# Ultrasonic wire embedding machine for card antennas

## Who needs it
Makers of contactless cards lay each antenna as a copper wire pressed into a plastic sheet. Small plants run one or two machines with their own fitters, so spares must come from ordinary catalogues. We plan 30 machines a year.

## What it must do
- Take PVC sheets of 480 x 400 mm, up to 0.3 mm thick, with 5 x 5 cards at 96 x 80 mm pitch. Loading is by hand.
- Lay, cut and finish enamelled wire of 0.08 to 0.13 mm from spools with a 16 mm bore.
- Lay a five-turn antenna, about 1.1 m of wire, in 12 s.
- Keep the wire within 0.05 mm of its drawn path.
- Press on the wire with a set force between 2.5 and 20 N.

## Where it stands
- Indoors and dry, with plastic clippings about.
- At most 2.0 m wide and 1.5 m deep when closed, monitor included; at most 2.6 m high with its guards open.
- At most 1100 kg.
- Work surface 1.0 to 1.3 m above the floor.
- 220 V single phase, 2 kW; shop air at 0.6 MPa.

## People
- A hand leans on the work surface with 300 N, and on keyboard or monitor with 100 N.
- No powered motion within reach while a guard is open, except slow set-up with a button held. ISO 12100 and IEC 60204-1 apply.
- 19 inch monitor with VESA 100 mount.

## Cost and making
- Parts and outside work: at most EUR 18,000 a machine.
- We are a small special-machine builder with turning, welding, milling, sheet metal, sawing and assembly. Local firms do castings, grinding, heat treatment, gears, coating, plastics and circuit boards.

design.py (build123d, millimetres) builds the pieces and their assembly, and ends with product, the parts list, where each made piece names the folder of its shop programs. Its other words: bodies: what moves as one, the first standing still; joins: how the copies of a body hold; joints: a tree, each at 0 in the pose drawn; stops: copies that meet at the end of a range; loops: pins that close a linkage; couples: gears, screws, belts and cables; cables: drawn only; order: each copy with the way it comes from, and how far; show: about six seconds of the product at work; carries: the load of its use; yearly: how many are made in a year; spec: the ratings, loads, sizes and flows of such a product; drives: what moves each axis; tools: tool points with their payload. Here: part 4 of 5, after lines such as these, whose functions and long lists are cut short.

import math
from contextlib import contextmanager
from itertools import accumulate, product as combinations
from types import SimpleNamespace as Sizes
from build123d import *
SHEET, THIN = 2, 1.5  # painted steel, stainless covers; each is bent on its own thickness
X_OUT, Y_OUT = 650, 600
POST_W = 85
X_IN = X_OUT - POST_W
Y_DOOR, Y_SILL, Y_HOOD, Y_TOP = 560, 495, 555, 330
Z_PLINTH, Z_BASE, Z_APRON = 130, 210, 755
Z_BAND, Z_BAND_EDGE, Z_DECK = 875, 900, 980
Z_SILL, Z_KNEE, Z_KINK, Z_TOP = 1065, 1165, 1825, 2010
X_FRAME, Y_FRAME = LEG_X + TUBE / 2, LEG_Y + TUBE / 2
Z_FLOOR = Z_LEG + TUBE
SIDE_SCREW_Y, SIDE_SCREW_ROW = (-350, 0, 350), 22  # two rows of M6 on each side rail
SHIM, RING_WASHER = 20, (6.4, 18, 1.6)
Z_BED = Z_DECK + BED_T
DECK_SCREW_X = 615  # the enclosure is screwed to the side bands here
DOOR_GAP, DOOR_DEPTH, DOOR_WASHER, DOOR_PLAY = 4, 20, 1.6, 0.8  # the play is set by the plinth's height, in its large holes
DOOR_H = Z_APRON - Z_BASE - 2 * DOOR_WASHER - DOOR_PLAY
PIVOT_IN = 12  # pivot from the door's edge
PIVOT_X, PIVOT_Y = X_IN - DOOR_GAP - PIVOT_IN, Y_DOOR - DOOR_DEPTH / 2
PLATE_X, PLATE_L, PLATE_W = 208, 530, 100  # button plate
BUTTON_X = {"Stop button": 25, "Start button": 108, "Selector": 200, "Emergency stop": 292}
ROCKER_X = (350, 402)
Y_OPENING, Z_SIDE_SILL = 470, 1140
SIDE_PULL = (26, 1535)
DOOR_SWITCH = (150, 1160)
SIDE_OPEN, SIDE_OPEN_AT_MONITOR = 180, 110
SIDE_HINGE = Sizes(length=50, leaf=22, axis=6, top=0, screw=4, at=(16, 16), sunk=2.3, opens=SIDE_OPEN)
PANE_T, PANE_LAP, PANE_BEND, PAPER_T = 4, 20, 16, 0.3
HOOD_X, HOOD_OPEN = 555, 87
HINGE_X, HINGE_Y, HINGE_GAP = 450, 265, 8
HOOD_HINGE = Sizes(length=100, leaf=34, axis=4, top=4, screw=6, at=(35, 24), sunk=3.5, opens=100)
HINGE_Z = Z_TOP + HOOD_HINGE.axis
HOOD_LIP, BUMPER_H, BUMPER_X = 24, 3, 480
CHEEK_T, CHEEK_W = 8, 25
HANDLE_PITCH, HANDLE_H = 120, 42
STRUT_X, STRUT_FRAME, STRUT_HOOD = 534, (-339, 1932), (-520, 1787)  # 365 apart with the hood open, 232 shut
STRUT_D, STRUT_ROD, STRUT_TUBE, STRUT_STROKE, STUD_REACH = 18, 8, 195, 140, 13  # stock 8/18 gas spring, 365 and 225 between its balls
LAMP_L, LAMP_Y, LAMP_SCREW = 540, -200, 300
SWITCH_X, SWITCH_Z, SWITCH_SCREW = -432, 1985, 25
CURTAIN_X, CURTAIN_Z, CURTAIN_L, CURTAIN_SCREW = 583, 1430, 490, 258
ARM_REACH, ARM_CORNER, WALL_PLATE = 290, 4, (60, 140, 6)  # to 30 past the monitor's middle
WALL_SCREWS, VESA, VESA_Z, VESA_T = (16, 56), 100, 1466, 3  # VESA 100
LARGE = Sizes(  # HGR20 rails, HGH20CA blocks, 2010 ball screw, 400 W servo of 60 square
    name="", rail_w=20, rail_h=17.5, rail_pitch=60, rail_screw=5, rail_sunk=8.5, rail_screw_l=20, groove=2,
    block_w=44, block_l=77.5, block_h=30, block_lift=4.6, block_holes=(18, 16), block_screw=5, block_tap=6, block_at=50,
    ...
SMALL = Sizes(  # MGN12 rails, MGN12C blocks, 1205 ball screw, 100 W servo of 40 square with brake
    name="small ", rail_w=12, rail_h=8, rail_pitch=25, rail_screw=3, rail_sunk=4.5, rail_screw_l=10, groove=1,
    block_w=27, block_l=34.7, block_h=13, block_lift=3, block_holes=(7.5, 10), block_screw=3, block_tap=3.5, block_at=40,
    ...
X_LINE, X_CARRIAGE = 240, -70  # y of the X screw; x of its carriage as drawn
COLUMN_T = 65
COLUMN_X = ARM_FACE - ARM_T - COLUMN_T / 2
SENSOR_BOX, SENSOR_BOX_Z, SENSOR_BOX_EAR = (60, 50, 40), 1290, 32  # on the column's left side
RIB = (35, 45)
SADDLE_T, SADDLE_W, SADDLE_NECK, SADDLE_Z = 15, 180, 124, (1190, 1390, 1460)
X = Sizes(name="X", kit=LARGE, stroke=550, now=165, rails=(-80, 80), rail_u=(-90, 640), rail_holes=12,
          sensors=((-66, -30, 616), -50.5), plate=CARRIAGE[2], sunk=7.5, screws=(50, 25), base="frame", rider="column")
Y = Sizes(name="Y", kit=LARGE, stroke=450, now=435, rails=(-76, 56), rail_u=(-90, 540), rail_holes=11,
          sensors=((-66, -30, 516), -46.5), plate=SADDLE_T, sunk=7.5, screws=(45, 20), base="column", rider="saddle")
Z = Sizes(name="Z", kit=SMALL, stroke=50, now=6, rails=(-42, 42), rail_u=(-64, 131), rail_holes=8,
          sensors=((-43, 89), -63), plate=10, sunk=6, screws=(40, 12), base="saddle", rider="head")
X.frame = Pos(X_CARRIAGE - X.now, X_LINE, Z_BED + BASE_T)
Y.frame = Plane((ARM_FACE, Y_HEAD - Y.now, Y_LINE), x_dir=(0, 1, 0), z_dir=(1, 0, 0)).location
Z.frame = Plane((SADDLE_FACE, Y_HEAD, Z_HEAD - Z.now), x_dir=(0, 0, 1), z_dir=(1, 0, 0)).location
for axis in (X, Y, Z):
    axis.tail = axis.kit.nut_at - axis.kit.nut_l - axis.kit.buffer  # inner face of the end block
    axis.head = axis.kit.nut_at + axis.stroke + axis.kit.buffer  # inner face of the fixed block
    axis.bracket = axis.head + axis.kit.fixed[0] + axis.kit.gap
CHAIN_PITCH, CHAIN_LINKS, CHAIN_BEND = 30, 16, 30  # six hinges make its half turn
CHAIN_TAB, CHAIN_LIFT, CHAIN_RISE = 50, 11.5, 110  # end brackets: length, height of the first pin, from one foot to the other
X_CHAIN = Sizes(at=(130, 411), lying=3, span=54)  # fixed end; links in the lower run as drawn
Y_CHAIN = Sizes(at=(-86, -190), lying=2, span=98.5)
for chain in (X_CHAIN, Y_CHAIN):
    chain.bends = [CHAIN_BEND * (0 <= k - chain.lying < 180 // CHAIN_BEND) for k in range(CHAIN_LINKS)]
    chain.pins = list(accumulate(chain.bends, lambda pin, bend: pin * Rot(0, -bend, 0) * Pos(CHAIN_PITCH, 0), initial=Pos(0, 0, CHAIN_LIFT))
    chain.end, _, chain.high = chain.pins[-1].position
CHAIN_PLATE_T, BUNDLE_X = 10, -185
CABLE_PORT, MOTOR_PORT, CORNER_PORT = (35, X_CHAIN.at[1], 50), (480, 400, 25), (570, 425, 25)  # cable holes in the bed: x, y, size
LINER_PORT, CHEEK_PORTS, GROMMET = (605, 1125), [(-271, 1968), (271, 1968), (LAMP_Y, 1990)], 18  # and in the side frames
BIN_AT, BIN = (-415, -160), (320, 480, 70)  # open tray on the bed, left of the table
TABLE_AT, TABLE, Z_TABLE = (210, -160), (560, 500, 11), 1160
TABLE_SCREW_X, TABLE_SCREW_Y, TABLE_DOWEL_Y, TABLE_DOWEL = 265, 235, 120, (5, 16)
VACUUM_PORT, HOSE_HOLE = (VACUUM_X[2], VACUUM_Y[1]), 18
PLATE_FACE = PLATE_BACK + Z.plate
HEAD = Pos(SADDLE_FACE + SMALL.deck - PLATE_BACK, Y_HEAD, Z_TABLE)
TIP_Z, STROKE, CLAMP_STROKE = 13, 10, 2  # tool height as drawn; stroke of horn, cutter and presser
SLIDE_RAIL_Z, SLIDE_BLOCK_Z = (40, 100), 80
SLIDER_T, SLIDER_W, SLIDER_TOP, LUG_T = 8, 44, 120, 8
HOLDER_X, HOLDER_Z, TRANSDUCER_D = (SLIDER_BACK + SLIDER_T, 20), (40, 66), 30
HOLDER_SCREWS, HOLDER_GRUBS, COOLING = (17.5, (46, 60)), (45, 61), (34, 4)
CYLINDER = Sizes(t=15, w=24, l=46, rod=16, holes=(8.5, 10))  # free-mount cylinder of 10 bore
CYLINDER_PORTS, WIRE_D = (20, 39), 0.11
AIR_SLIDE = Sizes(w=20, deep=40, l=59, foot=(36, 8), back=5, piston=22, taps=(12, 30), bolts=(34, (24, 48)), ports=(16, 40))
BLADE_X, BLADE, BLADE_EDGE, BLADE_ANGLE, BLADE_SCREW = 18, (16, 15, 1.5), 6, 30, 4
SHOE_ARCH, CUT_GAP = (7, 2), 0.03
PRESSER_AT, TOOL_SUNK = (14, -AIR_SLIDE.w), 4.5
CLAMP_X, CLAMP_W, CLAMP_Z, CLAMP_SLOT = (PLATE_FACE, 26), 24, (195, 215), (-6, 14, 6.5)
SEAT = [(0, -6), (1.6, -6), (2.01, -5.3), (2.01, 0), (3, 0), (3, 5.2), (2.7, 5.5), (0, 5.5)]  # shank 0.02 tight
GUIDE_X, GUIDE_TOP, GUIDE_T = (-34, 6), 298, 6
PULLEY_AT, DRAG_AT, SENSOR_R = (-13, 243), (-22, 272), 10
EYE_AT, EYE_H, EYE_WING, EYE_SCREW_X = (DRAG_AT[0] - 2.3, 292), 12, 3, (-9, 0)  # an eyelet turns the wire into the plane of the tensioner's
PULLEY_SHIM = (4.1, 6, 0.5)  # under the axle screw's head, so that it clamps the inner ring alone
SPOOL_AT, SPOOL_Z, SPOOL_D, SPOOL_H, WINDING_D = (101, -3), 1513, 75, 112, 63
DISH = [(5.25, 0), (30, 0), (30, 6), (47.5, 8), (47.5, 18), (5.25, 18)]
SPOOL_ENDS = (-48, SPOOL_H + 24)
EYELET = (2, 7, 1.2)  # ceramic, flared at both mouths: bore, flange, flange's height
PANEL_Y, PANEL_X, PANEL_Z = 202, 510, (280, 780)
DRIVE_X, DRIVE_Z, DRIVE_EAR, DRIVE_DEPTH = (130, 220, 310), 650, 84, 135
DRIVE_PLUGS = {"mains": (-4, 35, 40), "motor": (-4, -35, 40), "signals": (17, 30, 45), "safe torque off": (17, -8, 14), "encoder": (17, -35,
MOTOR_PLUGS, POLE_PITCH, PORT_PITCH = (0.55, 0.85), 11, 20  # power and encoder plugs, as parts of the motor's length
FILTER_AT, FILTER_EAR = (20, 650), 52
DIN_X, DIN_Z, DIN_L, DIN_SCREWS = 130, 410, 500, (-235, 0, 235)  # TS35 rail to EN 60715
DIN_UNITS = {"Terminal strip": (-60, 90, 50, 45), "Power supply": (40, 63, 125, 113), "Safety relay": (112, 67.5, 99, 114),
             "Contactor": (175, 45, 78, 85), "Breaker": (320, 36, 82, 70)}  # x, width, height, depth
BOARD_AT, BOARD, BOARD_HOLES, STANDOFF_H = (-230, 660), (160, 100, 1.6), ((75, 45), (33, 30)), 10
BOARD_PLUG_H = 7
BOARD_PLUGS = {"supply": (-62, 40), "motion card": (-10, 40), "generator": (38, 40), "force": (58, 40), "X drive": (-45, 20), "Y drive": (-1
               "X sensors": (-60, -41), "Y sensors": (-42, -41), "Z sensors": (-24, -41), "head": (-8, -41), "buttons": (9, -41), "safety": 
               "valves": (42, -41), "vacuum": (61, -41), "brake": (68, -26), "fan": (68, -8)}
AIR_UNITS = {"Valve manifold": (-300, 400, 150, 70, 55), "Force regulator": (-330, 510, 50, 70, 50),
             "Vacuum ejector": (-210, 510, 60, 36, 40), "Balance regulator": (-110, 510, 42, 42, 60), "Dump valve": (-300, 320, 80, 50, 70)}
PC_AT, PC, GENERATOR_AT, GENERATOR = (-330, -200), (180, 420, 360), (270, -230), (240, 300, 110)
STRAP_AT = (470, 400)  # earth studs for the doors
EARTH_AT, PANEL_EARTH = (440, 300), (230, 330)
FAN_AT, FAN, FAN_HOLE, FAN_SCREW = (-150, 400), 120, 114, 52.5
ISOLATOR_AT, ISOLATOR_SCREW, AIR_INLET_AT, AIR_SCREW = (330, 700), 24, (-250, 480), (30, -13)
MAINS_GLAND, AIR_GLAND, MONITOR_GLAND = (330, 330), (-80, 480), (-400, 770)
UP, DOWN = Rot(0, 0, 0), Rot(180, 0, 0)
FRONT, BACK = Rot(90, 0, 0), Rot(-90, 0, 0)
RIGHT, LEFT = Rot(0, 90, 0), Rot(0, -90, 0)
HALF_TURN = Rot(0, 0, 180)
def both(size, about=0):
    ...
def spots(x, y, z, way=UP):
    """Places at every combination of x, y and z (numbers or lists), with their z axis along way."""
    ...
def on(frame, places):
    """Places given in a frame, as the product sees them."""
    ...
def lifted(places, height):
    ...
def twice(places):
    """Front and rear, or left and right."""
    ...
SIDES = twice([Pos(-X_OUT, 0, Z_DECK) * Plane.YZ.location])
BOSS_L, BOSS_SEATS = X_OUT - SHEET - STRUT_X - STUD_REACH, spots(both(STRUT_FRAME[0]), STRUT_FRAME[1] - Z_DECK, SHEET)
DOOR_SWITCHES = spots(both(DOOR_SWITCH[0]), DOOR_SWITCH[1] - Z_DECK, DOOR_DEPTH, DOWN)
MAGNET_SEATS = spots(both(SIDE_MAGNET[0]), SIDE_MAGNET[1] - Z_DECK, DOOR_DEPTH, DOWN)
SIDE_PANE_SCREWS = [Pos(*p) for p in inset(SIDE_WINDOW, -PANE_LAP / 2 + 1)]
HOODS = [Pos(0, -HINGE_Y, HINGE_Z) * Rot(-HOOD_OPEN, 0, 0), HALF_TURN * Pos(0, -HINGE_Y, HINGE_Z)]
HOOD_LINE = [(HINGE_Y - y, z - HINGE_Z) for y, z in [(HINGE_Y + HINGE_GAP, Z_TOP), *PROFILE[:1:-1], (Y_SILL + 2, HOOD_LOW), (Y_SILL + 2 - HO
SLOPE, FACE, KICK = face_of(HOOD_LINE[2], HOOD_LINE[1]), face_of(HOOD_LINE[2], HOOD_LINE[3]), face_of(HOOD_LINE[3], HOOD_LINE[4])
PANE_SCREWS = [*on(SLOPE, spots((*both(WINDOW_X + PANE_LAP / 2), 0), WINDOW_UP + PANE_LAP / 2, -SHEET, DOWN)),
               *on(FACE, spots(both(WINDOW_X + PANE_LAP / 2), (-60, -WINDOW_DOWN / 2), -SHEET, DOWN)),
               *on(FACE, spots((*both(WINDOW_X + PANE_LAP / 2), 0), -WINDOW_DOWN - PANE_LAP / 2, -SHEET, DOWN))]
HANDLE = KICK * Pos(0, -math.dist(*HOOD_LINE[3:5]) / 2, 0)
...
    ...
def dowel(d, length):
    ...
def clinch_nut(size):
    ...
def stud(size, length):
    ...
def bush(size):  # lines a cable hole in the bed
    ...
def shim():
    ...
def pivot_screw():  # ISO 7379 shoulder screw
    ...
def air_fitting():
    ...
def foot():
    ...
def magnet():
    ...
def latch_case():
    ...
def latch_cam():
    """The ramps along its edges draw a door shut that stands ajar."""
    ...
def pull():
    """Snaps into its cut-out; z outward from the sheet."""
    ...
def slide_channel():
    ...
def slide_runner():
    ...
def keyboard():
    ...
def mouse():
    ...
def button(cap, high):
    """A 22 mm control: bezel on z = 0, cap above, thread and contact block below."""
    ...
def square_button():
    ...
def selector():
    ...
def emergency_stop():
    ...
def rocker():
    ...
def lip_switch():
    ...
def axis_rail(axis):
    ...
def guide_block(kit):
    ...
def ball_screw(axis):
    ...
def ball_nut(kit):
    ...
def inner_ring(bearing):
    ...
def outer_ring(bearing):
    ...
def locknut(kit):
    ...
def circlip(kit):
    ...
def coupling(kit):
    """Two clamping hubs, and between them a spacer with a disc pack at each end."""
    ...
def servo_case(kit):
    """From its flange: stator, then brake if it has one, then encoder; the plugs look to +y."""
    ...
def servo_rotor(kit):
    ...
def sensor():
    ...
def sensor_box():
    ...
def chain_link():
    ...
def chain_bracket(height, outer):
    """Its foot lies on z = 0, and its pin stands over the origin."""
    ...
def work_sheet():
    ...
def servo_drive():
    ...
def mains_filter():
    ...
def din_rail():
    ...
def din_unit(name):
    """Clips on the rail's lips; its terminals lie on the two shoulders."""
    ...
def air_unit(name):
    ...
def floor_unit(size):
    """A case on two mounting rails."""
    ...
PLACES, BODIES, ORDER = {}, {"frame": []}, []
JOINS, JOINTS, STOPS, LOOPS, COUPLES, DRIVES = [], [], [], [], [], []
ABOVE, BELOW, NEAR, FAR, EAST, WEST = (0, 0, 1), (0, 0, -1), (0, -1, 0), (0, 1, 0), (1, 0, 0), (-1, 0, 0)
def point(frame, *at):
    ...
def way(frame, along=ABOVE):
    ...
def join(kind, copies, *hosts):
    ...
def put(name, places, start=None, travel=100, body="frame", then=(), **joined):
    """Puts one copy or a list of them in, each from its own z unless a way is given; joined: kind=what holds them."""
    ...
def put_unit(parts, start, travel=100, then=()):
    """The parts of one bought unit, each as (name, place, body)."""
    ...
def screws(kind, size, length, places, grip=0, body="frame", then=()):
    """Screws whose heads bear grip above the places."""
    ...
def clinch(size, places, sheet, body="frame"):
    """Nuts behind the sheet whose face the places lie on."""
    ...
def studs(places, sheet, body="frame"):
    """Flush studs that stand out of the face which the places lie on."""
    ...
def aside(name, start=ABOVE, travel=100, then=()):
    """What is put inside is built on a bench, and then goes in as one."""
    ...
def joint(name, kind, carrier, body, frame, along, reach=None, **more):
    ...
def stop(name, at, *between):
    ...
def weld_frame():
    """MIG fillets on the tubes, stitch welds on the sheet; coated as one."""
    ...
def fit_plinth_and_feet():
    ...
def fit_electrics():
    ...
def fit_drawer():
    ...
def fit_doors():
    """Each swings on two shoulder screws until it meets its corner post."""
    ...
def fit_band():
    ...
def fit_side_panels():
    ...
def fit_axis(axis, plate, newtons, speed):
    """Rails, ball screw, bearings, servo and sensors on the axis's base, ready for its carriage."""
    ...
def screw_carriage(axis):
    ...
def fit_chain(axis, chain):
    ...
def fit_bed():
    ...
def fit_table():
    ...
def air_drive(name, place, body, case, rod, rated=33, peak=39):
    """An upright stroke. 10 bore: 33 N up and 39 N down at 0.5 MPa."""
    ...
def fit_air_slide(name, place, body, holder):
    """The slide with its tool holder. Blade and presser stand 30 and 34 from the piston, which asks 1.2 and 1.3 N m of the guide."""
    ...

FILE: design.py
def fit_head():
    here, level = (lambda places: on(HEAD, places)), sum(CLAMP_Z) / 2
    with aside("head plate", EAST):
        with aside("wire clamp"):
            block = put("Clamp block", HEAD, body="head")
            anvil = put("Clamp seat", HEAD * Pos(CLAMP_SLOT[0], 0, level) * RIGHT, travel=50, body="head", press=block)
            mouth = HEAD * Pos(CLAMP_X[1], 0, level) * RIGHT
            with aside("clamp cylinder", EAST, 40):
                case, rod = put_unit([("Pin cylinder", mouth, "head"), ("Pin cylinder rod", mouth, "clamp")], EAST)
                plunger = put("Clamp plunger", HEAD * Pos(CLAMP_SLOT[0] + SEAT[-1][1] + CLAMP_STROKE, 0, level) * RIGHT, WEST, 20, "clamp")
            put("Guide plate", HEAD, FAR, body="head")
            screws("Cap", 4, 12, here(GUIDE_BOLTS), GUIDE_T, "head")
            put("Wire sensor", HEAD * PULLEY_AXLE * Pos(0, -SENSOR_R), FAR, 40, "head")
            put("Sensor nut", HEAD * PULLEY_AXLE * Pos(0, -SENSOR_R, -GUIDE_T) * DOWN, travel=30, body="head")
            put("Wire drag", HEAD * DRAG_STUD, travel=30, body="head")
            put("Pulley spacer", HEAD * PULLEY_AXLE, travel=30, body="head")
            wheel = HEAD * PULLEY_AXLE * Pos(0, 0, CLAMP_W / 2) * DOWN
            with aside("pulley", NEAR, 40):
                pulley = put("Pulley", wheel * Rot(0, 0, 45), body="pulley")
                inner, outer = put_unit([("Pulley bearing inner", wheel * Pos(0, 0, -2.5), "head"), ("Pulley bearing outer", wheel * Pos(0, 0, -2.5), "pulley")], NEAR, 20)
                join("press", outer, pulley)
            put("Pulley shim", HEAD * PULLEY_AXLE * Pos(0, 0, CLAMP_W / 2 + 2.5), travel=20, body="head")
            screws("Button", 4, 20, here([PULLEY_AXLE]), CLAMP_W / 2 + 2.5 + PULLEY_SHIM[2], "head")
            holder = put("Eyelet holder", HEAD, NEAR, 40, "head")
            screws("Cap", 3, 12, here(EYE_BOLTS), GUIDE_T, "head")
            put("Eyelet", HEAD * EYE_SEAT, travel=6, body="head", then=[(0, 0, 30)], glue=holder)
        put("Head plate", HEAD, WEST, body="head")
        screws("Cap", 4, 12, here(CLAMP_BOLTS), Z.plate - 4.5, "head")
    screw_carriage(Z)
    joint("pulley", "hinge", "head", "pulley", wheel, ABOVE)
    joint("clamp", "slide", "head", "clamp", mouth, BELOW, (0, CLAMP_STROKE))
    stop("clamp", 0, case, rod)
    stop("clamp", CLAMP_STROKE, plunger, anvil)
    DRIVES.append({"joint": "clamp", "by": [case, rod], "rated": 11, "peak": 13, "speed": 50, "brake": False})  # 6 bore, less its spring

    upright = Plane((PLATE_FACE, 0, 0), x_dir=ABOVE, z_dir=EAST).location
    put("Pressure rail", HEAD * upright * Pos(sum(SLIDE_RAIL_Z) / 2, 0), travel=30, body="head")
    screws("Cap", 3, 10, here(SLIDE_RAIL_SCREWS), SMALL.rail_h - SMALL.rail_sunk, "head")
    put("Small guide block", HEAD * upright * Pos(SLIDE_BLOCK_Z, 0), ABOVE, 50, "horn")
    with aside("slider", EAST):
        put("Slider", HEAD, body="horn")
        put("Transducer holder", HEAD, EAST, body="horn")
        screws("Cap", 4, 14, here(HOLDER_BOLTS), SLIDER_T, "horn")
        put("Air fitting", HEAD * Pos(0, -SLIDER_W / 2, sum(HOLDER_Z) / 2) * FRONT, travel=20, body="horn")
        put("Floating joint", HEAD * Pos(FORCE_CYLINDER.position.X, 0, SLIDER_TOP), travel=20, body="horn")
        cylinder = put_unit([("Cylinder body", HEAD * FORCE_CYLINDER, "head"), ("Cylinder rod", HEAD * FORCE_CYLINDER, "horn")], ABOVE, 20)
    screws("Cap", 3, 8, here(SLIDER_SCREWS), SLIDER_T - 3, "horn")
    screws("Cap", 3, 20, on(HEAD * FORCE_CYLINDER, CYLINDER_SCREWS), CYLINDER.t, "head")
    air_drive("pressure", HEAD * FORCE_CYLINDER, "horn", *cylinder, 29, 29)  # downward, less the 10 N that lift it
    with aside("transducer", ABOVE, 56, [(80, 0, 0)]):
        put("Transducer", HEAD, body="horn")
        put("Horn tip", HEAD * Pos(0, 0, TIP_Z), BELOW, 20, "horn")
    put("Grub screw", here(spots(HOLDER_X[1], 0, HOLDER_GRUBS, RIGHT)), travel=15, body="horn")

    with aside("cutter", EAST):
        put("Cutter base", HEAD, body="head")
        with aside("blade slide", NEAR, 40):
            fit_air_slide("cutter", HEAD * CUTTER_SLIDE, "blade", "Blade holder")
            facing = Plane((0, 0, 0), x_dir=NEAR, z_dir=WEST).location
            put("Blade shoe", HEAD * Pos(BLADE_X + THIN, 0, TIP_Z) * facing, travel=20, body="blade")
            put("Blade", HEAD * Pos(BLADE_X, 0, TIP_Z + CUT_GAP) * facing, travel=20, body="blade")
            screws("Button", 3, 8, here(BLADE_BOLTS), THIN + BLADE[2], "blade")
        with aside("presser slide", NEAR, 40):
            arm = fit_air_slide("presser", HEAD * PRESSER_SLIDE, "presser", "Presser arm")
            put("Presser", HEAD * Pos(*PRESSER_AT, TIP_Z), BELOW, 20, "presser", press=arm)
        screws("Cap", 4, 50, on(HEAD * CUTTER_SLIDE, AIR_SLIDE_BOLTS), 2 * AIR_SLIDE.w, "head")
    screws("Cap", 4, 16, here(CUTTER_BOLTS), 10, "head")


def fit_arm():
    with aside("arm", EAST, 20, [(0, 0, 30), (0, -1000, 0)]):
        arm = put("Arm", Y.frame, body="column")
        put("Arm rib", RIB_FRAME, WEST, body="column")
        screws("Cap", 8, 40, RIB_BOLTS, RIB[0] - 9, "column")
        fit_axis(Y, arm, 720, 400)
        saddle = put("Saddle", SADDLE_FRAME, EAST, body="saddle")
        screw_carriage(Y)
        fit_axis(Z, saddle, 360, 100)
        fit_head()
        put("Spool bracket", SPOOL_FOOT, EAST, body="saddle")
        screws("Cap", 5, 25, SPOOL_SCREWS, SADDLE_T, "saddle")
        fit_chain(Y, Y_CHAIN)
    screws("Cap", 10, 60, ARM_BOLTS, COLUMN_T - 25, "column")
    top = Pos(*SPOOL_AT, SPOOL_Z)
    put("Spool dish", top * Pos(0, 0, -DISH[-1][1]), body="saddle")
    post = put("Spool post", top, travel=50, body="saddle")
    put("Eyelet", [top * Pos(0, 0, SPOOL_ENDS[0]) * DOWN, top * Pos(0, 0, SPOOL_ENDS[1])], travel=8, body="saddle", glue=post)
    put_unit([("Spool", top, "saddle"), ("Copper wire", top, "saddle")], ABOVE, 150)
    put("Spool knob", top * Pos(0, 0, SPOOL_H), travel=30, body="saddle")


def weld_enclosure():
    """TIG corner seams, dressed; coated as one."""
    def side_frame(side, name):
        with aside(name.lower(), way(side, BELOW), 200):
            wall = put(name, side)
            bosses = put("Strut boss", on(side, BOSS_SEATS), weld=wall)
            if side is SIDES[0]:
                put("Backing plate", WALL * Pos(SHEET, 0), EAST, weld=wall)
            clinch(SIDE_HINGE.screw, [p for hand in (-1, 1) for hinge in on(side, side_hinges(hand)) for p in on(hinge, hinge_screws(SIDE_HINGE, 1))], wall)
            liner = put("Post liner", side, weld=wall)
            clinch(4, [p for y, facing in ((-Y_OPENING, RIGHT), (Y_OPENING, LEFT)) for p in on(side, spots(y, both(CURTAIN_SCREW, CURTAIN_Z - Z_DECK), X_OUT - CURTAIN_X, facing))
                       if p.position.Y > 0], liner)
            sill = put("Side sill", side * Pos(0, Z_SIDE_SILL - Z_DECK), weld=[wall, liner])
            clinch(4, on(side, MAGNET_SEATS), sill)
            face = put("Post face", side, weld=wall)
            cheek = put("Post cheek", side * Pos(0, 0, POST_W - SHEET), weld=[face, liner, *bosses])
        return cheek

    with aside("enclosure", travel=1100):
        cheek = side_frame(SIDES[0], "Left wall")
        members = put("Sill", twice([Pos(0, -Y_SILL, Z_SILL)]), EAST, weld=cheek)
        with aside("roof", EAST):
            roof = put("Roof", Pos(0, 0, Z_TOP))
            clinch(6, twice([p for x in both(HINGE_X) for p in on(Pos(x, -HINGE_Y, HINGE_Z), hinge_screws(HOOD_HINGE, 1))]), roof)
            clinch(4, SWITCH_SCREWS, roof)
            studs(on(LAMP, ears(0, 0, LAMP_SCREW, upright=False)), roof)
        join("weld", roof, cheek)
        join("weld", [*members, roof], side_frame(SIDES[1], "Right wall"))
        for switch in twice([LIP_SWITCH]):
            put("Lip switch", switch, BELOW, 100)
            screws("Button", 4, 8, on(switch, LIP_BOLTS), SHEET)
    for side in SIDES:
        screws("Cap", 6, 12, on(side, spots(SIDE_SCREW_Y, 0, X_OUT - DECK_SCREW_X, BACK)), SHEET, then=[(0, 0, 250), way(side, (0, 0, -200))])


def fit_hinge(name, hinge, fixed, moving, body, start, length):
    leaves = put_unit([(f"{name} fixed leaf", fixed, "frame"), (f"{name} moving leaf", moving, body)], start, 30)
    for place, side, carrier in ((fixed, 1, "frame"), (moving, -1, body)):
        screws("Button", hinge.screw, length, on(place, hinge_screws(hinge, side)), hinge.axis + hinge.top - hinge.sunk, carrier)
    return leaves

def fit_side_doors():
    for k, (frame, where) in enumerate(zip(SIDES, ("left", "right"))):
        put("Door magnet", on(frame, MAGNET_SEATS), travel=30)
        put("Door switch", on(frame, DOOR_SWITCHES), travel=40)
        put("Switch nut", on(frame, DOOR_SWITCHES), travel=30)
        put("Switch nut", on(frame, behind(lifted(DOOR_SWITCHES, -SHEET))), travel=30, then=[(0, 0, 200), way(frame, (0, 0, -300))])
        for side, name in ((1, "Side door A"), (-1, "Side door B")):
            body, flip = f"{where} {name[0].lower()}{name[1:]}", Rot(0, 90 - 90 * side, 0)
            with aside(body, way(frame, BELOW)):
                door, posts = put(name, frame, body=body), [frame * Pos(side * p.position.X, p.position.Y, SHEET) for p in SIDE_PANE_SCREWS]
                clinch(SIDE_HINGE.screw, [p for hinge in on(frame, side_hinges(side)) for p in on(hinge, hinge_screws(SIDE_HINGE, -1))], door, body)
                studs(posts, door, body)
                pane = put("Side pane", frame * Pos(0, 0, SHEET + PANE_T / 2) * flip, way(frame), body=body)
                put("Side paper", frame * Pos(0, 0, SHEET + PANE_T + PAPER_T / 2) * flip, way(frame), body=body, glue=pane)
                put("Stop nut", lifted(posts, PANE_T), travel=20, body=body)
                put("Side pull", frame * Pos(side * SIDE_PULL[0], SIDE_PULL[1] - Z_DECK) * Rot(0, 0, 90) * DOWN, body=body, snap=door)
            for place in on(frame, side_hinges(side)):
                leaves = fit_hinge("Side hinge", SIDE_HINGE, place, place, body, way(place), 8)
            opens, meeting = (SIDE_OPEN_AT_MONITOR, [pane, "Monitor arm-1"]) if (where, side) == ("left", -1) else (SIDE_OPEN, leaves)
            joint(body, "hinge", "frame", body, place, WEST, (0, opens))
            stop(body, 0, door, f"Side sill-{k + 1}")
            stop(body, opens, *meeting)


def fit_hoods():
    """The springs hold a hood open with 25 N at its handle; under 7 degrees it sinks shut, with less than 1 J, and lifts again with 15 N."""
    for k, (hood, turn, body, stands) in enumerate(zip(HOODS, (UP, HALF_TURN), ("front hood", "rear hood"), (HOOD_OPEN, 0))):
        with aside(body, way(turn, (0, -1, 1)), 300):
            skin = put("Hood", hood, body=body)
            bars = [put(name, hood, way(hood, start), body=body, weld=skin) for name, start in (("Hinge bar", BELOW), ("Hood rib", FAR))]
            for side in (-1, 1):
                put("Hood cheek", hood * Pos(side * (HOOD_X - CHEEK_T / 2), 0), way(hood, (side, 0, 0)), body=body, weld=[skin, *bars])
            pane = put("Hood pane", hood, way(hood, FAR), 400, body)
            studs(on(hood, PANE_SCREWS), skin, body)
            put("Upper paper", hood * SLOPE * Pos(0, 0, -SHEET - PANE_T - PAPER_T / 2), way(hood * SLOPE, BELOW), 20, body, glue=pane)
            put("Lower paper", hood * FACE * Pos(0, 0, -SHEET - PANE_T - PAPER_T / 2) * DOWN, travel=20, body=body, glue=pane)
            put("Stop nut", on(hood, lifted(PANE_SCREWS, PANE_T)), travel=20, body=body)
            put("Ball stud", [hood * Pos(side * (STRUT_X + STUD_REACH), *HOOD_BALL) * Rot(0, -side * 90, 0) for side in (-1, 1)], travel=30, body=body)
            put("Handle", hood * HANDLE, body=body)
            screws("Button", 6, 12, behind(on(hood * HANDLE, ears(0, 0, HANDLE_PITCH / 2, upright=False))), SHEET, body)
            bumpers = put("Bumper", on(hood, spots(both(BUMPER_X), HOOD_LINE[-1][0] - 8, HOOD_LINE[-1][1])), way(hood, BELOW), 10, body, glue=skin)
        for x in both(HINGE_X):
            fit_hinge("Hood hinge", HOOD_HINGE, turn * Pos(x, -HINGE_Y, HINGE_Z), hood * Pos(x, 0), body, way(turn, (0, 1, 1)), 16)
        low, high = STRUT_ENDS[k]
        for side, hand in ((-1, "left"), (1, "right")):
            name, outward = f"{body} {hand} strut", Vector(side, 0, 0)
            ends = [Vector(side * STRUT_X, end.Y, end.Z) for end in (low, high)]
            put("Ball stud", Plane(ends[0] + outward * STUD_REACH, z_dir=-outward).location, travel=30)
            rod, barrel_end = (Plane(end, x_dir=outward, z_dir=ends[1] - ends[0]).location for end in ends)
            strut = put_unit([("Gas strut rod", rod, f"{name} rod"), ("Gas strut tube", barrel_end, f"{name} tube")], (-side, 0, 0), 60, [(0, 0, -350 * (stands > 0) - 50), (0, -1400, 0)])
            joint(f"{name} foot", "hinge", "frame", f"{name} rod", rod, EAST)
            joint(name, "slide", f"{name} rod", f"{name} tube", rod, ABOVE, [round(length - (high - low).length, 2) for length in (STRUT_SHUT, STRUT_OPEN)])
            LOOPS.append({"between": [f"{name} tube", body], "at": point(barrel_end, 0, 0, 0), "axis": list(EAST)})
        joint(body, "hinge", "frame", body, turn * Pos(0, -HINGE_Y, HINGE_Z), WEST, (-stands, HOOD_OPEN - stands), holds_by=strut)
        stop(body, -stands, bumpers[0], f"Sill-{k + 1}")
        stop(body, HOOD_OPEN - stands, *strut)


def fit_fittings():
    put("Grommet", spots(-X_IN, [y for y, _ in CHEEK_PORTS[:2]], CHEEK_PORTS[0][1], RIGHT) + spots(-X_IN, *CHEEK_PORTS[2], RIGHT), travel=20, snap="Post cheek-1")
    put("Grommet", [Pos(-LINER_PORT[0], y, LINER_PORT[1]) * facing for y, facing in ((-Y_OPENING, BACK), (Y_OPENING, FRONT))], travel=20, snap="Post liner-1")
    put_unit([("Lamp batten", LAMP, "frame"), ("Lamp tube", LAMP * Pos(0, 0, 46) * RIGHT, "frame")], BELOW)
    put("Stop nut", on(LAMP, lifted(ears(0, 0, LAMP_SCREW, upright=False), 4)), travel=200, then=[(0, -600, 0)])
    put("Hood switch", SWITCHES)
    screws("Button", 4, 10, SWITCH_SCREWS, 5)
    for k, side in enumerate(SIDES):
        put("Access plug", on(side, ACCESS_HOLES), travel=20, snap=f"Post liner-{k + 1}")
    put("Sheet bin", Pos(*BIN_AT, Z_BED), ABOVE, 70, then=[(30, 0, 0), (0, -700, 0)])
    screws("Button", 4, 8, on(Pos(*BIN_AT, Z_BED), BIN_BOLTS), SHEET)
    for place in spots(both(CURTAIN_X), Y_OPENING, CURTAIN_Z, FRONT):
        put("Light curtain", place, then=[(0, 0, 40), (place.position.X / 2, 0, 0)])
        screws("Button", 4, 10, on(place, ears(0, 0, CURTAIN_SCREW)), 5)
    with aside("monitor arm", WEST):
        plate = put("Wall plate", WALL)
        arm = put("Monitor arm", MONITOR_ARM, WEST, weld=plate)
        put("VESA plate", MONITOR, weld=arm)
        put("Tube plug", MONITOR_ARM * Pos(-ARM_REACH - 30, 0), way(MONITOR_ARM, WEST), 30, press=arm)
    screws("Button", 6, 16, on(WALL, spots(0, *map(both, WALL_SCREWS), LEFT)), WALL_PLATE[2])
    put_unit([("Monitor", MONITOR * Pos(0, 0, VESA_T), "frame"), ("Screen", MONITOR * Pos(0, 0, VESA_T), "frame")], way(MONITOR))
    screws("Button", 4, 12, on(MONITOR, spots(both(VESA / 2), both(VESA / 2), 0, DOWN)))


weld_frame()
fit_plinth_and_feet()
fit_electrics()
fit_drawer()
fit_doors()
fit_band()
fit_bed()
fit_table()
weld_enclosure()
fit_arm()
fit_fittings()
fit_side_doors()
fit_hoods()
fit_side_panels()


# ---------------------------------------------------------------- cables and air lines
CABLES = []
LEAD, MOTOR_LEAD, EARTH, AIR = "black rubber", "#3a3c42 plastic", "#8fae2a plastic", "#1c1c20 plastic"
LOOM_Y, LOOM_Z, UNDER_BEAMS, BESIDE_PANEL = 384, 520, 835, 535  # where the loom crosses the panel's face, and passes over it and beside it


def fixed(*points, body="frame"):
    return [(body, Vector(p)) for p in points]


def lead_out(place, length=30, body="frame"):
    """From a terminal, straight along its z."""
    return fixed(place.position, (place * Pos(0, 0, length)).position, body=body)


def cable(d, finish, points, radius=0):
    """Straight between the corners, and round them in 3.5 diameters or the given radius."""
    legs = [b - a for (_, a), (_, b) in zip(points, points[1:])]
    room = [leg.length * (0.9 if k in (0, len(legs) - 1) else 0.49) for k, leg in enumerate(legs)]
    through = [(*points[0], legs[0])]
    for k, (body, corner) in enumerate(points[1:-1]):
        a, b = legs[k].normalized(), legs[k + 1].normalized()
        reach = min(max(3.5 * d, radius * (body in ("saddle", "head", "horn"))) * math.tan(math.radians(a.get_angle(b)) / 2), room[k], room[k + 1])
        through += [(body, corner - a * reach, a), (body, corner + b * reach, b)] if reach > 0.2 else [(body, corner, b)]
    through.append((*points[-1], legs[-1]))
    CABLES.append({"d": d, "finish": finish, "through": [[body, [round(v, 2) for v in at], [round(v, 4) for v in along.normalized()]] for body, at, along in through]})


def loom(start, *rest):
    """From a terminal on the panel out to a lane of the loom, and across to the height and side of what follows."""
    (x, _, z), (to_x, to_y, to_z) = start.position, rest[0][1]
    rises = to_y > LOOM_Y  # what follows lies in the loom itself
    lane, level = to_y if rises else LOOM_Y + 7 * (len(CABLES) % 8), LOOM_Z + 9 * (len(CABLES) // 8 % 3)
    crossing = [(x, lane, level), (to_x, lane, level)] if min(abs(x - to_x), abs(z - level), abs(to_z - level)) > 60 else []
    return fixed(start.position, (x, lane, z), *crossing, (to_x, lane, to_z)) + list(rest[rises:])


def patch(d, start, end, finish=LEAD):
    cable(d, finish, loom(start, *fixed(end.position)))


def patch_forward(d, start, end):
    """Round the panel's edge to a socket of the PC or the generator."""
    (x, y, z), out = end.position, 50 + 9 * (len(CABLES) % 4)
    cable(d, LEAD, loom(start, *fixed((math.copysign(BESIDE_PANEL, x), y + out, z), (x, y + out, z), end.position)))


def pole(name, number, side):
    x, width, height, depth = DIN_UNITS[name]
    return PANEL * Pos(x + POLE_PITCH * (number - (width // POLE_PITCH - 1) / 2), DIN_Z + side * (height / 2 - 7), 0.7 * depth - 8)


def port(name, number, side=0):
    x, z, width, _, depth = AIR_UNITS[name]
    return PANEL * Pos(x + PORT_PITCH * (number - (width // PORT_PITCH - 1) / 2), z + side * PORT_PITCH / 2, depth + 10)


def air_plug(name):
    x, z, width, height, depth = AIR_UNITS[name]
    return PANEL * Pos(x, z + height / 2 - 5, depth)


def drive_plug(number, use):
    return PANEL * Pos(DRIVE_X[number], DRIVE_Z) * Pos(*DRIVE_PLUGS[use][:2], DRIVE_DEPTH + 15)


def board_plug(use):
    return PANEL * Pos(*BOARD_AT, STANDOFF_H - SHEET + BOARD[2]) * Pos(*BOARD_PLUGS[use], BOARD_PLUG_H)


def socket(at, size, number):
    return Pos(*at, Z_FLOOR + SHEET) * floor_sockets(size)[number] * Pos(0, 0, 10)


def motor_plug(axis, number):
    side, length = axis.kit.motor
    return PLACES[(axis.kit.name + "servo case").capitalize()][axis is Y] * Pos(0, side / 2 + 14, MOTOR_PLUGS[number] * length) * BACK


def wire_supply():
    filter_in, filter_out = (PANEL * Pos(FILTER_AT[0], FILTER_AT[1] + y, 40) for y in both(30)[::-1])
    switch_x, (gland_y, gland_z), (switch_y, switch_z) = X_FRAME - 45, MAINS_GLAND, ISOLATOR_AT
    cable(8.8, LEAD, fixed((X_FRAME + 27, gland_y, gland_z), (switch_x, gland_y, gland_z), (switch_x, switch_y, switch_z - 30)))
    cable(8.8, LEAD, loom(pole("Breaker", 1, 1), *fixed((460, switch_y, switch_z), (X_FRAME - 60, switch_y, switch_z))))
    patch(8, pole("Breaker", 1, -1), filter_in)
    patch(8, filter_out, pole("Terminal strip", 0, 1))
    (earth_x, earth_y), on_floor = EARTH_AT, Z_FLOOR + SHEET + 2.5
    cable(4, EARTH, loom(pole("Terminal strip", 7, -1), *fixed((earth_x, earth_y + 5, on_floor))))
    cable(4, EARTH, fixed((earth_x + 5, earth_y, on_floor), (earth_x + 40, earth_y, on_floor), (520, PANEL_EARTH[0] + 40, PANEL_EARTH[1]),
                          (X_FRAME - 2.5, PANEL_EARTH[0] + 40, PANEL_EARTH[1]), (X_FRAME - 2.5, PANEL_EARTH[0] + 5, PANEL_EARTH[1])))
    for (turn, where), (side, hand) in combinations(((UP, "front"), (HALF_TURN, "rear")), ((-1, "left"), (1, "right"))):  # a slack strap to each door
        here = lambda *points: [(turn * Pos(side * x, -y, z)).position for x, y, z in points]
        x, y, z = PIVOT_X + PIVOT_IN - SHEET - 2.5, PIVOT_Y - 1, Z_BASE + DOOR_WASHER + DOOR_H / 2
        cable(4, EARTH, fixed(*here((x, y, z + 5), (x, y, z + 30), (STRAP_AT[0], y, z + 30)), body=f"{where} {hand} door")
              + fixed(*here((440, 500, 560), (455, 450, 500), (STRAP_AT[0], STRAP_AT[1] + 30, on_floor), (STRAP_AT[0], STRAP_AT[1] + 5, on_floor))))
    patch(6, pole("Terminal strip", 1, -1), pole("Power supply", 1, -1))
    patch(8, pole("Terminal strip", 2, 1), pole("Contactor", 0, 1))
    patch_forward(7, pole("Terminal strip", 3, -1), socket(PC_AT, PC, 0))
    patch_forward(7, pole("Contactor", 3, -1), socket(GENERATOR_AT, GENERATOR, 0))
    patch(5, pole("Power supply", 0, 1), board_plug("supply"))
    patch(4, pole("Power supply", 1, 1), pole("Safety relay", 0, 1))
    patch(5, pole("Safety relay", 1, 1), pole("Contactor", 3, 1))  # coil and mirror contact
    patch(4, pole("Safety relay", 2, 1), board_plug("safety"))
    patch_forward(8, board_plug("motion card"), socket(PC_AT, PC, 1))
    patch_forward(4, board_plug("generator"), socket(GENERATOR_AT, GENERATOR, 1))
    for k, name in enumerate("XYZ"):
        patch(7, pole("Terminal strip", (0, 2, 6)[k], -1), drive_plug(k, "mains"))
        patch(6, board_plug(f"{name} drive"), drive_plug(k, "signals"))
        patch(4, pole("Safety relay", 3 + k, 1), drive_plug(k, "safe torque off"))
    patch(4, board_plug("brake"), pole("Contactor", 2, 1))
    patch(4, pole("Contactor", 2, -1), drive_plug(2, "motor"))
    patch(4, pole("Power supply", 2, 1), pole("Terminal strip", 4, -1))
    patch(4, board_plug("buttons"), pole("Safety relay", 2, 1))
    for name, use in zip(AIR_UNITS, ("valves", "force", "vacuum", "safety")):
        patch(5, board_plug(use), air_plug(name))
    patch(4, pole("Safety relay", 4, -1), air_plug("Valve manifold"))  # the valves' common
    patch(5, pole("Safety relay", 5, -1), air_plug("Dump valve"))  # coil and spool switch
    cable(3, LEAD, loom(board_plug("fan"), *fixed((-BESIDE_PANEL, -FAN_AT[0], 620), (12 - X_FRAME, -FAN_AT[0], 620), (12 - X_FRAME, -FAN_AT[0], FAN_AT[1] + FAN / 2))))
    cable(8.8, LEAD, lead_out(MONITOR * Pos(75, -125, VESA_T + 10) * FRONT, 62)
          + fixed((-700, MONITOR_GLAND[0], 850), (-680, *MONITOR_GLAND), (-470, *MONITOR_GLAND), (-470, 70, 600)) + lead_out(socket(PC_AT, PC, 2), 50)[::-1])


def wire_controls():
    """The buttons' leads pass over the drawer; those of the curtain, the guards' switches and the lamp rise through the bed's corners."""
    desk, side_x = BAND * DESK * Pos(0, 0, THIN), 440
    ends = [board_plug("buttons")] * 3 + [pole("Safety relay", 3, -1), board_plug("buttons"), pole("Terminal strip", 4, 1)]
    for k, (x, end) in enumerate(zip((*BUTTON_X.values(), *ROCKER_X), ends)):
        back, x_lane, y_lane = desk * Pos(x - PLATE_X, 0, -45 if k < 4 else -17.1) * DOWN, side_x + 30 - 5 * k, -395 - 6 * k
        corner = (back * Pos(0, 0, 20 if k < 4 else 48)).position
        cable(4, LEAD, loom(end, *fixed((x_lane, -340, UNDER_BEAMS), (x_lane, y_lane, corner.Z), (x, y_lane, corner.Z), corner, back.position)))

    def to_corner(x, y, dx):
        """From the loom to just under the hole in a corner of the bed."""
        lane = math.copysign(425 + dx, x)
        return fixed((lane, y, UNDER_BEAMS), (lane, y, 920), (x, y, 920))

    for place in PLACES["Light curtain"]:
        x, y, _ = place.position
        hole = (math.copysign(CORNER_PORT[0], x), math.copysign(CORNER_PORT[1] + 4, y))
        end = (place * Pos(0, -CURTAIN_L / 2, 22)).position
        cable(5, LEAD, loom(pole("Safety relay", 0, -1), *to_corner(*hole, 0), *fixed((*hole, Z_BED + 30), (end.X, end.Y, end.Z - 90), end)))
    for switch in PLACES["Lip switch"]:
        end = (switch * Pos(-25, 15, -15)).position
        hole = (math.copysign(CORNER_PORT[0] - 7, end.X), math.copysign(CORNER_PORT[1] + 3, end.Y))
        cable(4, LEAD, loom(pole("Safety relay", 1, -1), *to_corner(*hole, -7), *fixed((*hole, Z_BED + 18)), *fixed(*((switch * Pos(x, 15, z)).position for x, z in ((-75, Z_BED + 18 - Z_SILL), (-50, -15))), end)))
    for sign, side in zip((-1, 1), SIDES):
        front, rear = sorted((side * place * Pos(0, 0, -28) * DOWN for place in DOOR_SWITCHES), key=lambda place: place.position.Y)
        foot = (sign * (CORNER_PORT[0] - 4), CORNER_PORT[1] - 4)
        cable(4, LEAD, lead_out(front * Pos(0, 2.5), 18) + lead_out(rear * Pos(0, 2.5), 18)[::-1])
        cable(4, LEAD, loom(pole("Safety relay", 2, -1), *to_corner(*foot, -12), *fixed((*foot, Z_BED + 90), (sign * (X_IN + 19), foot[1] - 60, DOOR_SWITCH[1])), *lead_out(rear * Pos(0, -2.5), 18)[::-1]))
    for sign, dx, hole, end, source in ((-1, -4, CHEEK_PORTS[0], (SWITCH_X - 35, *CHEEK_PORTS[0]), pole("Safety relay", 1, -1)),
                                        (1, -4, CHEEK_PORTS[1], (SWITCH_X - 35, *CHEEK_PORTS[1]), pole("Safety relay", 1, -1)),
                                        (-1, 4, CHEEK_PORTS[2], (-LAMP_L / 2 - 16, *CHEEK_PORTS[2]), pole("Terminal strip", 5, 1))):
        foot, x = (dx - CORNER_PORT[0], sign * (CORNER_PORT[1] - 4)), dx - LINER_PORT[0]
        post = [(x, sign * y, z) for y, z in ((CORNER_PORT[1], LINER_PORT[1]), (Y_OPENING + 35, LINER_PORT[1]), (Y_OPENING + 35, Z_KINK), (Y_TOP - 10, Z_TOP - 25))]
        cable(5, LEAD, loom(source, *to_corner(*foot, 10 + dx), *fixed((*foot, Z_BED + 30), (x, sign * CORNER_PORT[1], Z_BED + 80), *post, (x, *hole), end)))


def sensor_string(axis):
    """One lead loops through an axis's sensors; gives the way out of the last."""
    places = base_screws(axis).sensors
    for a, b in zip(places, places[1:]):
        cable(4, LEAD, fixed((a * Pos(13.5, 0, 4)).position, (b * Pos(-13.5, 0, 4)).position, body=axis.base))
    return places[-1] * Pos(13.5, 0, 4) * RIGHT


def wire_x_axis():
    for k, (d, start) in enumerate(((7, drive_plug(0, "motor")), (6, drive_plug(0, "encoder")), (4, board_plug("X sensors")))):
        x, y = MOTOR_PORT[0] + (0, 8, -7)[k], MOTOR_PORT[1]
        rising = fixed((x, y, UNDER_BEAMS))
        if k < 2:
            plug = motor_plug(X, k)
            cable(d, MOTOR_LEAD, loom(start, *rising, *fixed((x, y, plug.position.Z)), *lead_out(plug, 50)[::-1]))
        else:
            cable(d, LEAD, loom(start, *rising, *fixed((x, y, Z_BED + 12), (x - 10, X_LINE - 10, Z_BED + 12)), *lead_out(sensor_string(X), 66)[::-1]))


def through_chain(chain):
    return [(body, (place * Pos(x, 0)).position) for body, place in chain.links for x in (9, CHAIN_PITCH - 9)]


def trunk(across, layer, to_saddle):
    """One lane of the flat bundle that runs up through the bed, the X chain, round the back of the column and through the Y chain."""
    (_, x_y, x_low), (y_x, y_y, y_low) = ((chain.frame * chain.pins[0]).position for chain in (X_CHAIN, Y_CHAIN))
    x_high, y_end = (X_CHAIN.frame * X_CHAIN.pins[-1]).position.Z, (Y_CHAIN.frame * Y_CHAIN.pins[-1]).position
    line = (fixed((CABLE_PORT[0] - 5, x_y, UNDER_BEAMS), (CABLE_PORT[0] - 5, x_y, x_low), (*X_CHAIN.at, x_low)) + through_chain(X_CHAIN)
            + fixed((COLUMN_X, x_y, x_high), (BUNDLE_X, x_y, x_high), (BUNDLE_X, x_y, y_low - 70), (BUNDLE_X + 45, x_y, y_low), (y_x, x_y, y_low), body="column"))
    if to_saddle:
        line += fixed((y_x, y_y, y_low), body="column") + through_chain(Y_CHAIN) + fixed(y_end + Vector(0, CHAIN_TAB + 5, 0), body="saddle")
    legs, off, lane = [(b - a).normalized() for (_, a), (_, b) in zip(line, line[1:])], Vector(3.5 * layer, across, 0), []
    for (body, corner), a, b in zip(line, legs[:1] + legs, legs + legs[-1:]):
        mitre = off - a * (off.dot(a + b) / a.dot(a + b))
        off = mitre - b * mitre.dot(b)
        lane.append((body, corner + mitre))
    return lane


def wire_arm():
    for k, (d, across, use) in enumerate(((7, -15, "motor"), (6, -8, "encoder"))):
        lane, plug = trunk(across, -1, False), motor_plug(Y, k)
        cable(d, MOTOR_LEAD, loom(drive_plug(1, use), *lane[:-1], *fixed((-60, lane[-1][1].Y, 1385), body="column"), *lead_out(plug, 55 + 10 * k, "column")[::-1]))
    lane = trunk(-16.4, 1, False)
    lower, upper = on(SENSOR_BOX_SEAT, spots(both(SENSOR_BOX[0] / 4), SENSOR_BOX[1] / 2 + 12, SENSOR_BOX[2] / 2, BACK))
    cable(4, LEAD, loom(board_plug("Y sensors"), *lane[:-3], *lead_out(upper, 100, "column")[::-1]))
    cable(4, LEAD, lead_out(lower, 40, "column") + fixed((lower.position.X, 361.5, 1243.5), body="column") + lead_out(sensor_string(Y), 217, "column")[::-1])

    def to_saddle(d, finish, start, across, layer, *rest, radius=30):
        lane = trunk(across, layer, True)
        x, y, z = start.position
        rising = loom(start, *lane) if y > PANEL_Y else fixed(start.position, (x, y + 90, z), (x, y + 90, UNDER_BEAMS), (x, lane[0][1].Y, UNDER_BEAMS)) + lane
        cable(d, finish, rising + fixed(lane[-1][1] + Vector(0, 30 + 4 * d, 0), body="saddle") + list(rest), radius)

    to_saddle(7, MOTOR_LEAD, drive_plug(2, "motor"), -1, -1, *lead_out(motor_plug(Z, 0), 50, "saddle")[::-1])
    to_saddle(6, MOTOR_LEAD, drive_plug(2, "encoder"), 6, -1, *fixed((-50, 150, 1580), body="saddle"), *lead_out(motor_plug(Z, 1), 50, "saddle")[::-1])
    to_saddle(4, LEAD, board_plug("Z sensors"), 16, -1.4, *fixed((-20, 125, 1470), (24, 125, 1450), body="saddle"), *lead_out(sensor_string(Z), 40, "saddle")[::-1])

    # The head's lines hang in loops, which take up the lift.
    wire_sensor_tail = HEAD * PULLEY_AXLE * Pos(0, -SENSOR_R, -18) * DOWN
    head_ends = [(socket(GENERATOR_AT, GENERATOR, 2), HEAD * Pos(24, 0, HOLDER_Z[1] + 38) * RIGHT, "horn", [(170, 105, 1370)]),
                 (board_plug("head"), wire_sensor_tail, "head", [(160, 150, 1370)]),
                 *((port(unit, 1), HEAD * FORCE_CYLINDER * Pos(CYLINDER.t / 2 + 9, 0, z) * RIGHT, "head", [(150, 140, 1323 + z), (113, 100, 1307 + z)])
                   for unit, z in zip(("Balance regulator", "Force regulator"), CYLINDER_PORTS)),
                 (port("Valve manifold", 4, -1), HEAD * Pos(CLAMP_X[1] + 22, 0, sum(CLAMP_Z) / 2) * RIGHT, "head", [(190, 110, 1380)]),
                 (port("Valve manifold", 5, -1), HEAD * Pos(0, -SLIDER_W / 2 - 14, sum(HOLDER_Z) / 2) * FRONT, "horn", [(180, 90, 1400), (170, 0, 1330), (125, -15, 1260)])]
    for k, slide in enumerate((CUTTER_SLIDE, PRESSER_SLIDE)):
        for side, z in zip((-1, 1), AIR_SLIDE.ports):
            head_ends.append((port("Valve manifold", k + 2, side), HEAD * slide * Pos(AIR_SLIDE.deep + 9, 0, z) * RIGHT, "head",
                              [(195 + 14 * k - 4 * side, 80, 1365 - 15 * k), (228 - 4 * side, 50 - 20 * k, 1290)]))
    lanes = [(11.5, -1.4), (14, -0.15), *((4.1 * k, 1) for k in range(-3, 5))]
    for k, (start, end, body, loop) in enumerate(head_ends):
        over = [(20, 150 + 4.5 * (k % 3), 1462 + 4.5 * (k // 3)), (120, 140 + 4.5 * (k % 3), 1428 + 4.5 * (k // 3))]
        to_saddle(4, LEAD if k < 2 else AIR, start, *lanes[k], *fixed(*over, body="saddle"),
                  *fixed(*loop, body="head"), *lead_out(end, 14 if k in (2, 3) else 28, body)[::-1], radius=70)

    # The wire sensor's lead loops on through the end switches of horn, cutter and presser.
    horn_switch = HEAD * FORCE_CYLINDER * Pos(0, CYLINDER.w / 2 + 3, CYLINDER.l - 12) * BACK
    cutter_switch, presser_switch = (HEAD * slide * Pos(AIR_SLIDE.deep + 1.5, 7, AIR_SLIDE.l) for slide in (CUTTER_SLIDE, PRESSER_SLIDE))
    for a, b, reach in ((wire_sensor_tail, horn_switch, (12, 27)), (horn_switch, cutter_switch, (27, 50)), (cutter_switch, presser_switch, (20, 20))):
        cable(2.5, LEAD, lead_out(a, reach[0], "head") + lead_out(b, reach[1], "head")[::-1])


def lay_air_and_wire():
    outlet_x, (gland_y, gland_z) = X_FRAME + SHEET + 26, AIR_GLAND
    outside = [(outlet_x + 35, gland_y, gland_z), (outlet_x + 35, gland_y - 55, gland_z), (outlet_x, gland_y - 105, gland_z), (outlet_x, AIR_INLET_AT[0] + 34, gland_z)]
    cable(6, AIR, loom(port("Dump valve", 0), *fixed((BESIDE_PANEL, gland_y, gland_z), *outside)))
    for number, unit in ((1, "Balance regulator"), (2, "Vacuum ejector")):  # fed ahead of the valve
        patch(4, port("Dump valve", number), port(unit, 0), AIR)
    patch(6, port("Dump valve", 3), port("Valve manifold", 0, -1), AIR)
    patch(4, port("Valve manifold", 1, -1), port("Force regulator", 0), AIR)
    hose = point(TABLE_TOP, *VACUUM_PORT, -TABLE[2] - 6)
    cable(4, AIR, loom(port("Vacuum ejector", 2), *fixed((hose[0], -90, UNDER_BEAMS), (hose[0], -90, 920), (*hose[:2], 920), hose)))
    (pulley_x, pulley_z), groove = PULLEY_AT, -PULLEY_AT[0] + WIRE_D
    over_pulley = [(pulley_x + groove / math.cos(math.pi / 18) * math.cos(a), 0, pulley_z + groove / math.cos(math.pi / 18) * math.sin(a)) for a in map(math.radians, (50, 30, 10))]
    rim, eye, (low, high) = SPOOL_D / 2 + WIRE_D, EYELET[0] / 2 - WIRE_D, (SPOOL_ENDS[0] - EYELET[2] - 0.2, SPOOL_ENDS[1] + EYELET[2] + 0.2)
    through_eye = [(EYE_AT[0], y, EYE_AT[1] - eye) for y in (EYE_SEAT.position.Y - 3, 0)]
    on_head = [(HEAD * Pos(p)).position for p in [*through_eye, (EYE_AT[0], 0, DRAG_AT[1] - 1.5), *over_pulley, (0, 0, CLAMP_Z[0])]]
    off_spool = [(-WINDING_D / 2, SPOOL_H / 2), (-rim, SPOOL_H - 6.2), (-rim, SPOOL_H + 0.2), (-EYELET[1] / 2, high), (-eye, high), (eye, low), (EYELET[1] / 2, low)]
    cable(WIRE_D, "copper", fixed(*((SPOOL_AT[0], SPOOL_AT[1] + y, SPOOL_Z + z) for y, z in off_spool), body="saddle")
          + fixed(*on_head, body="head") + fixed(*((HEAD * Pos(0, 0, z)).position for z in (HOLDER_Z[1] + 62, TIP_Z)), body="horn"))


wire_supply()
wire_controls()
wire_x_axis()
wire_arm()
lay_air_and_wire()


def copies(places, piece):
    return [place * piece for place in places]


if __name__ == "__main__":
    assembly = Compound(children=[
        *copies(PLACES["Leg"], make_leg()),  # Leg
        *copies(PLACES["Side rail"], make_side_rail()),  # Side rail
        *copies(PLACES["Foot plate"], make_foot_plate()),  # Foot plate
        *copies(PLACES["Long rail"], make_long_rail()),  # Long rail
        *copies(PLACES["Lintel"], make_lintel()),  # Lintel

        PLACES["Floor"][0] * make_floor(),  # Floor-1
        *copies(PLACES["Clinch nut M5"], clinch_nut(5)),  # Clinch nut M5
        *copies(PLACES["Panel post"], make_panel_post()),  # Panel post
        *copies(PLACES["Beam"], make_beam()),  # Beam
        *copies(PLACES["Bed pad"], make_bed_pad()),  # Bed pad
        *copies(PLACES["Mullion"], make_mullion()),  # Mullion
        *copies(PLACES["Corner post"], make_corner_post()),  # Corner post
        PLACES["Front apron"][0] * make_front_apron(),  # Front apron-1
        *copies(PLACES["Pivot nut"], nut(6, 10, 5.2)),  # Pivot nut
        PLACES["Rear apron"][0] * make_rear_apron(),  # Rear apron-1
        *copies(PLACES["Plinth corner"], make_plinth_corner()),  # Plinth corner
        *copies(PLACES["Front plinth"], make_front_plinth()),  # Front plinth
        *copies(PLACES["Side plinth"], make_side_plinth()),  # Side plinth
        *copies(PLACES["Shim"], shim()),  # Shim
        *copies(PLACES["Large washer"], ring(*RING_WASHER[:2], 0, RING_WASHER[2])),  # Large washer
        *copies(PLACES["Foot"], foot()),  # Foot
        *copies(PLACES["Foot nut"], nut(20, 30, 18)),  # Foot nut
        PLACES["Mounting panel"][0] * make_mounting_panel(),  # Mounting panel-1
        *copies(PLACES["Clinch nut M4"], clinch_nut(4)),  # Clinch nut M4
        *copies(PLACES["Standoff"], ring(3, 4.2, 0, STANDOFF_H)),  # Standoff
        PLACES["Breakout board"][0] * make_breakout_board(),  # Breakout board-1
        *copies(PLACES["Servo drive"], servo_drive()),  # Servo drive
        PLACES["Z servo drive"][0] * servo_drive(),  # Z servo drive-1
        PLACES["Mains filter"][0] * mains_filter(),  # Mains filter-1
        PLACES["Valve manifold"][0] * air_unit("Valve manifold"),  # Valve manifold-1
        PLACES["Force regulator"][0] * air_unit("Force regulator"),  # Force regulator-1
        PLACES["Vacuum ejector"][0] * air_unit("Vacuum ejector"),  # Vacuum ejector-1
        PLACES["Balance regulator"][0] * air_unit("Balance regulator"),  # Balance regulator-1
        PLACES["Dump valve"][0] * air_unit("Dump valve"),  # Dump valve-1
        PLACES["DIN rail"][0] * din_rail(),  # DIN rail-1
        PLACES["Terminal strip"][0] * din_unit("Terminal strip"),  # Terminal strip-1
        PLACES["Power supply"][0] * din_unit("Power supply"),  # Power supply-1
        PLACES["Safety relay"][0] * din_unit("Safety relay"),  # Safety relay-1
        PLACES["Contactor"][0] * din_unit("Contactor"),  # Contactor-1
        PLACES["Breaker"][0] * din_unit("Breaker"),  # Breaker-1
        PLACES["PC"][0] * floor_unit(PC),  # PC-1
        PLACES["Generator"][0] * floor_unit(GENERATOR),  # Generator-1
        *copies(PLACES["Earth stud"], stud(6, 16)),  # Earth stud
        *copies(PLACES["Earth washer"], ring(6.4, 11, 0, 0.7)),  # Earth washer
        *copies(PLACES["Earth nut"], nut(6, 10, 5.2)),  # Earth nut
        PLACES["Left hanger"][0] * make_left_hanger(),  # Left hanger-1
        *copies(PLACES["Slide channel"], slide_channel()),  # Slide channel
        *copies(PLACES["Slide runner"], slide_runner()),  # Slide runner
        PLACES["Right hanger"][0] * make_right_hanger(),  # Right hanger-1
        PLACES["Drawer tray"][0] * make_drawer_tray(),  # Drawer tray-1
        PLACES["Drawer front"][0] * make_drawer_front(),  # Drawer front-1
        PLACES["Drawer pull"][0] * pull(),  # Drawer pull-1
        PLACES["Keyboard"][0] * keyboard(),  # Keyboard-1
        PLACES["Mouse"][0] * mouse(),  # Mouse-1
        *copies(PLACES["Door magnet"], magnet()),  # Door magnet
        *copies(PLACES["Door washer"], ring(6.4, 12, 0, DOOR_WASHER)),  # Door washer
        *copies(PLACES["Door"], make_door()),  # Door
        *copies(PLACES["Pivot screw"], pivot_screw()),  # Pivot screw
        *copies(PLACES["Latch door"], make_latch_door()),  # Latch door
        *copies(PLACES["Latch"], latch_case()),  # Latch
        *copies(PLACES["Latch cam"], latch_cam()),  # Latch cam
        *copies(PLACES["Side band"], make_side_band()),  # Side band
        PLACES["Front band"][0] * make_front_band(),  # Front band-1
        PLACES["Rear band"][0] * make_rear_band(),  # Rear band-1
        *copies(PLACES["Clinch nut M6"], clinch_nut(6)),  # Clinch nut M6
        PLACES["Button plate"][0] * make_button_plate(),  # Button plate-1
        PLACES["Stop button"][0] * square_button(),  # Stop button-1
        *copies(PLACES["Button nut"], ring(22, 29, 0, 6)),  # Button nut
        PLACES["Start button"][0] * button(22, 14),  # Start button-1
        PLACES["Selector"][0] * selector(),  # Selector-1
        PLACES["Emergency stop"][0] * emergency_stop(),  # Emergency stop-1
        *copies(PLACES["Rocker switch"], rocker()),  # Rocker switch
        PLACES["Bed"][0] * make_bed(),  # Bed-1
        PLACES["Large bush"][0] * bush(CABLE_PORT[2]),  # Large bush-1
        *copies(PLACES["Bush"], bush(CORNER_PORT[2])),  # Bush
        PLACES["X base"][0] * make_x_base(),  # X base-1
        *copies(PLACES["X rail"], axis_rail(X)),  # X rail
        *copies(PLACES["Guide block"], guide_block(LARGE)),  # Guide block
        *copies(PLACES["Proximity sensor"], sensor()),  # Proximity sensor
        *copies(PLACES["Dowel 5x12"], dowel(*LARGE.dowel)),  # Dowel 5x12
        PLACES["X ball screw"][0] * ball_screw(X),  # X ball screw-1
        PLACES["X ball nut"][0] * ball_nut(LARGE),  # X ball nut-1
        *copies(PLACES["Nut housing"], make_nut_housing()),  # Nut housing
        *copies(PLACES["Fixed block"], make_fixed_block()),  # Fixed block
        *copies(PLACES["Buffer"], make_buffer()),  # Buffer
        *copies(PLACES["Thrust bearing inner"], inner_ring(LARGE.bearing)),  # Thrust bearing inner
        *copies(PLACES["Thrust bearing outer"], outer_ring(LARGE.bearing)),  # Thrust bearing outer
        *copies(PLACES["Bearing cap"], make_bearing_cap()),  # Bearing cap
        *copies(PLACES["Locknut"], locknut(LARGE)),  # Locknut
        *copies(PLACES["End block"], make_end_block()),  # End block
        *copies(PLACES["Tail bearing inner"], inner_ring(LARGE.tail_bearing)),  # Tail bearing inner
        *copies(PLACES["Tail bearing outer"], outer_ring(LARGE.tail_bearing)),  # Tail bearing outer
        *copies(PLACES["Circlip"], circlip(LARGE)),  # Circlip
        *copies(PLACES["Coupling"], coupling(LARGE)),  # Coupling
        *copies(PLACES["Motor bracket"], make_motor_bracket()),  # Motor bracket
        *copies(PLACES["Servo case"], servo_case(LARGE)),  # Servo case
        *copies(PLACES["Servo rotor"], servo_rotor(LARGE)),  # Servo rotor
        *copies(PLACES["Riser"], make_riser()),  # Riser
        PLACES["X carriage"][0] * make_x_carriage(),  # X carriage-1
        *copies(PLACES["Dowel 6x24"], dowel(6, 24)),  # Dowel 6x24
        *copies(PLACES["Cover bracket"], make_cover_bracket()),  # Cover bracket
        PLACES["X cover"][0] * make_x_cover(),  # X cover-1
        PLACES["X chain plate"][0] * make_x_chain_plate(),  # X chain plate-1
        *copies(PLACES["Fixed chain bracket"], chain_bracket(CHAIN_LIFT, False)),  # Fixed chain bracket
        *copies(PLACES["Chain link"], chain_link()),  # Chain link
        *copies(PLACES["Moving chain bracket"], chain_bracket(X_CHAIN.high - CHAIN_RISE, True)),  # Moving chain bracket
        PLACES["Column"][0] * make_column(),  # Column-1
        PLACES["Sensor box"][0] * sensor_box(),  # Sensor box-1
        *copies(PLACES["Table post"], make_table_post()),  # Table post
        PLACES["Table carrier"][0] * make_table_carrier(),  # Table carrier-1
        *copies(PLACES["Dowel 5x16"], dowel(*TABLE_DOWEL)),  # Dowel 5x16
        *copies(PLACES["Air fitting"], air_fitting()),  # Air fitting
        PLACES["Table"][0] * make_table(),  # Table-1
        *copies(PLACES["Locating pin"], dowel(4, 12)),  # Locating pin
        PLACES["Skirt"][0] * make_skirt(),  # Skirt-1
        PLACES["Work sheet"][0] * work_sheet(),  # Work sheet-1
        PLACES["Left wall"][0] * make_left_wall(),  # Left wall-1
        *copies(PLACES["Strut boss"], make_strut_boss()),  # Strut boss
        PLACES["Backing plate"][0] * make_backing_plate(),  # Backing plate-1
        *copies(PLACES["Post liner"], make_post_liner()),  # Post liner
        *copies(PLACES["Side sill"], make_side_sill()),  # Side sill
        *copies(PLACES["Post face"], make_post_face()),  # Post face
        *copies(PLACES["Post cheek"], make_post_cheek()),  # Post cheek
        *copies(PLACES["Sill"], make_sill()),  # Sill
        PLACES["Roof"][0] * make_roof(),  # Roof-1
        *copies(PLACES["Clinch stud"], stud(4, 12)),  # Clinch stud
        PLACES["Right wall"][0] * make_right_wall(),  # Right wall-1
        *copies(PLACES["Lip switch"], lip_switch()),  # Lip switch
        PLACES["Arm"][0] * make_arm(),  # Arm-1
        PLACES["Arm rib"][0] * make_arm_rib(),  # Arm rib-1
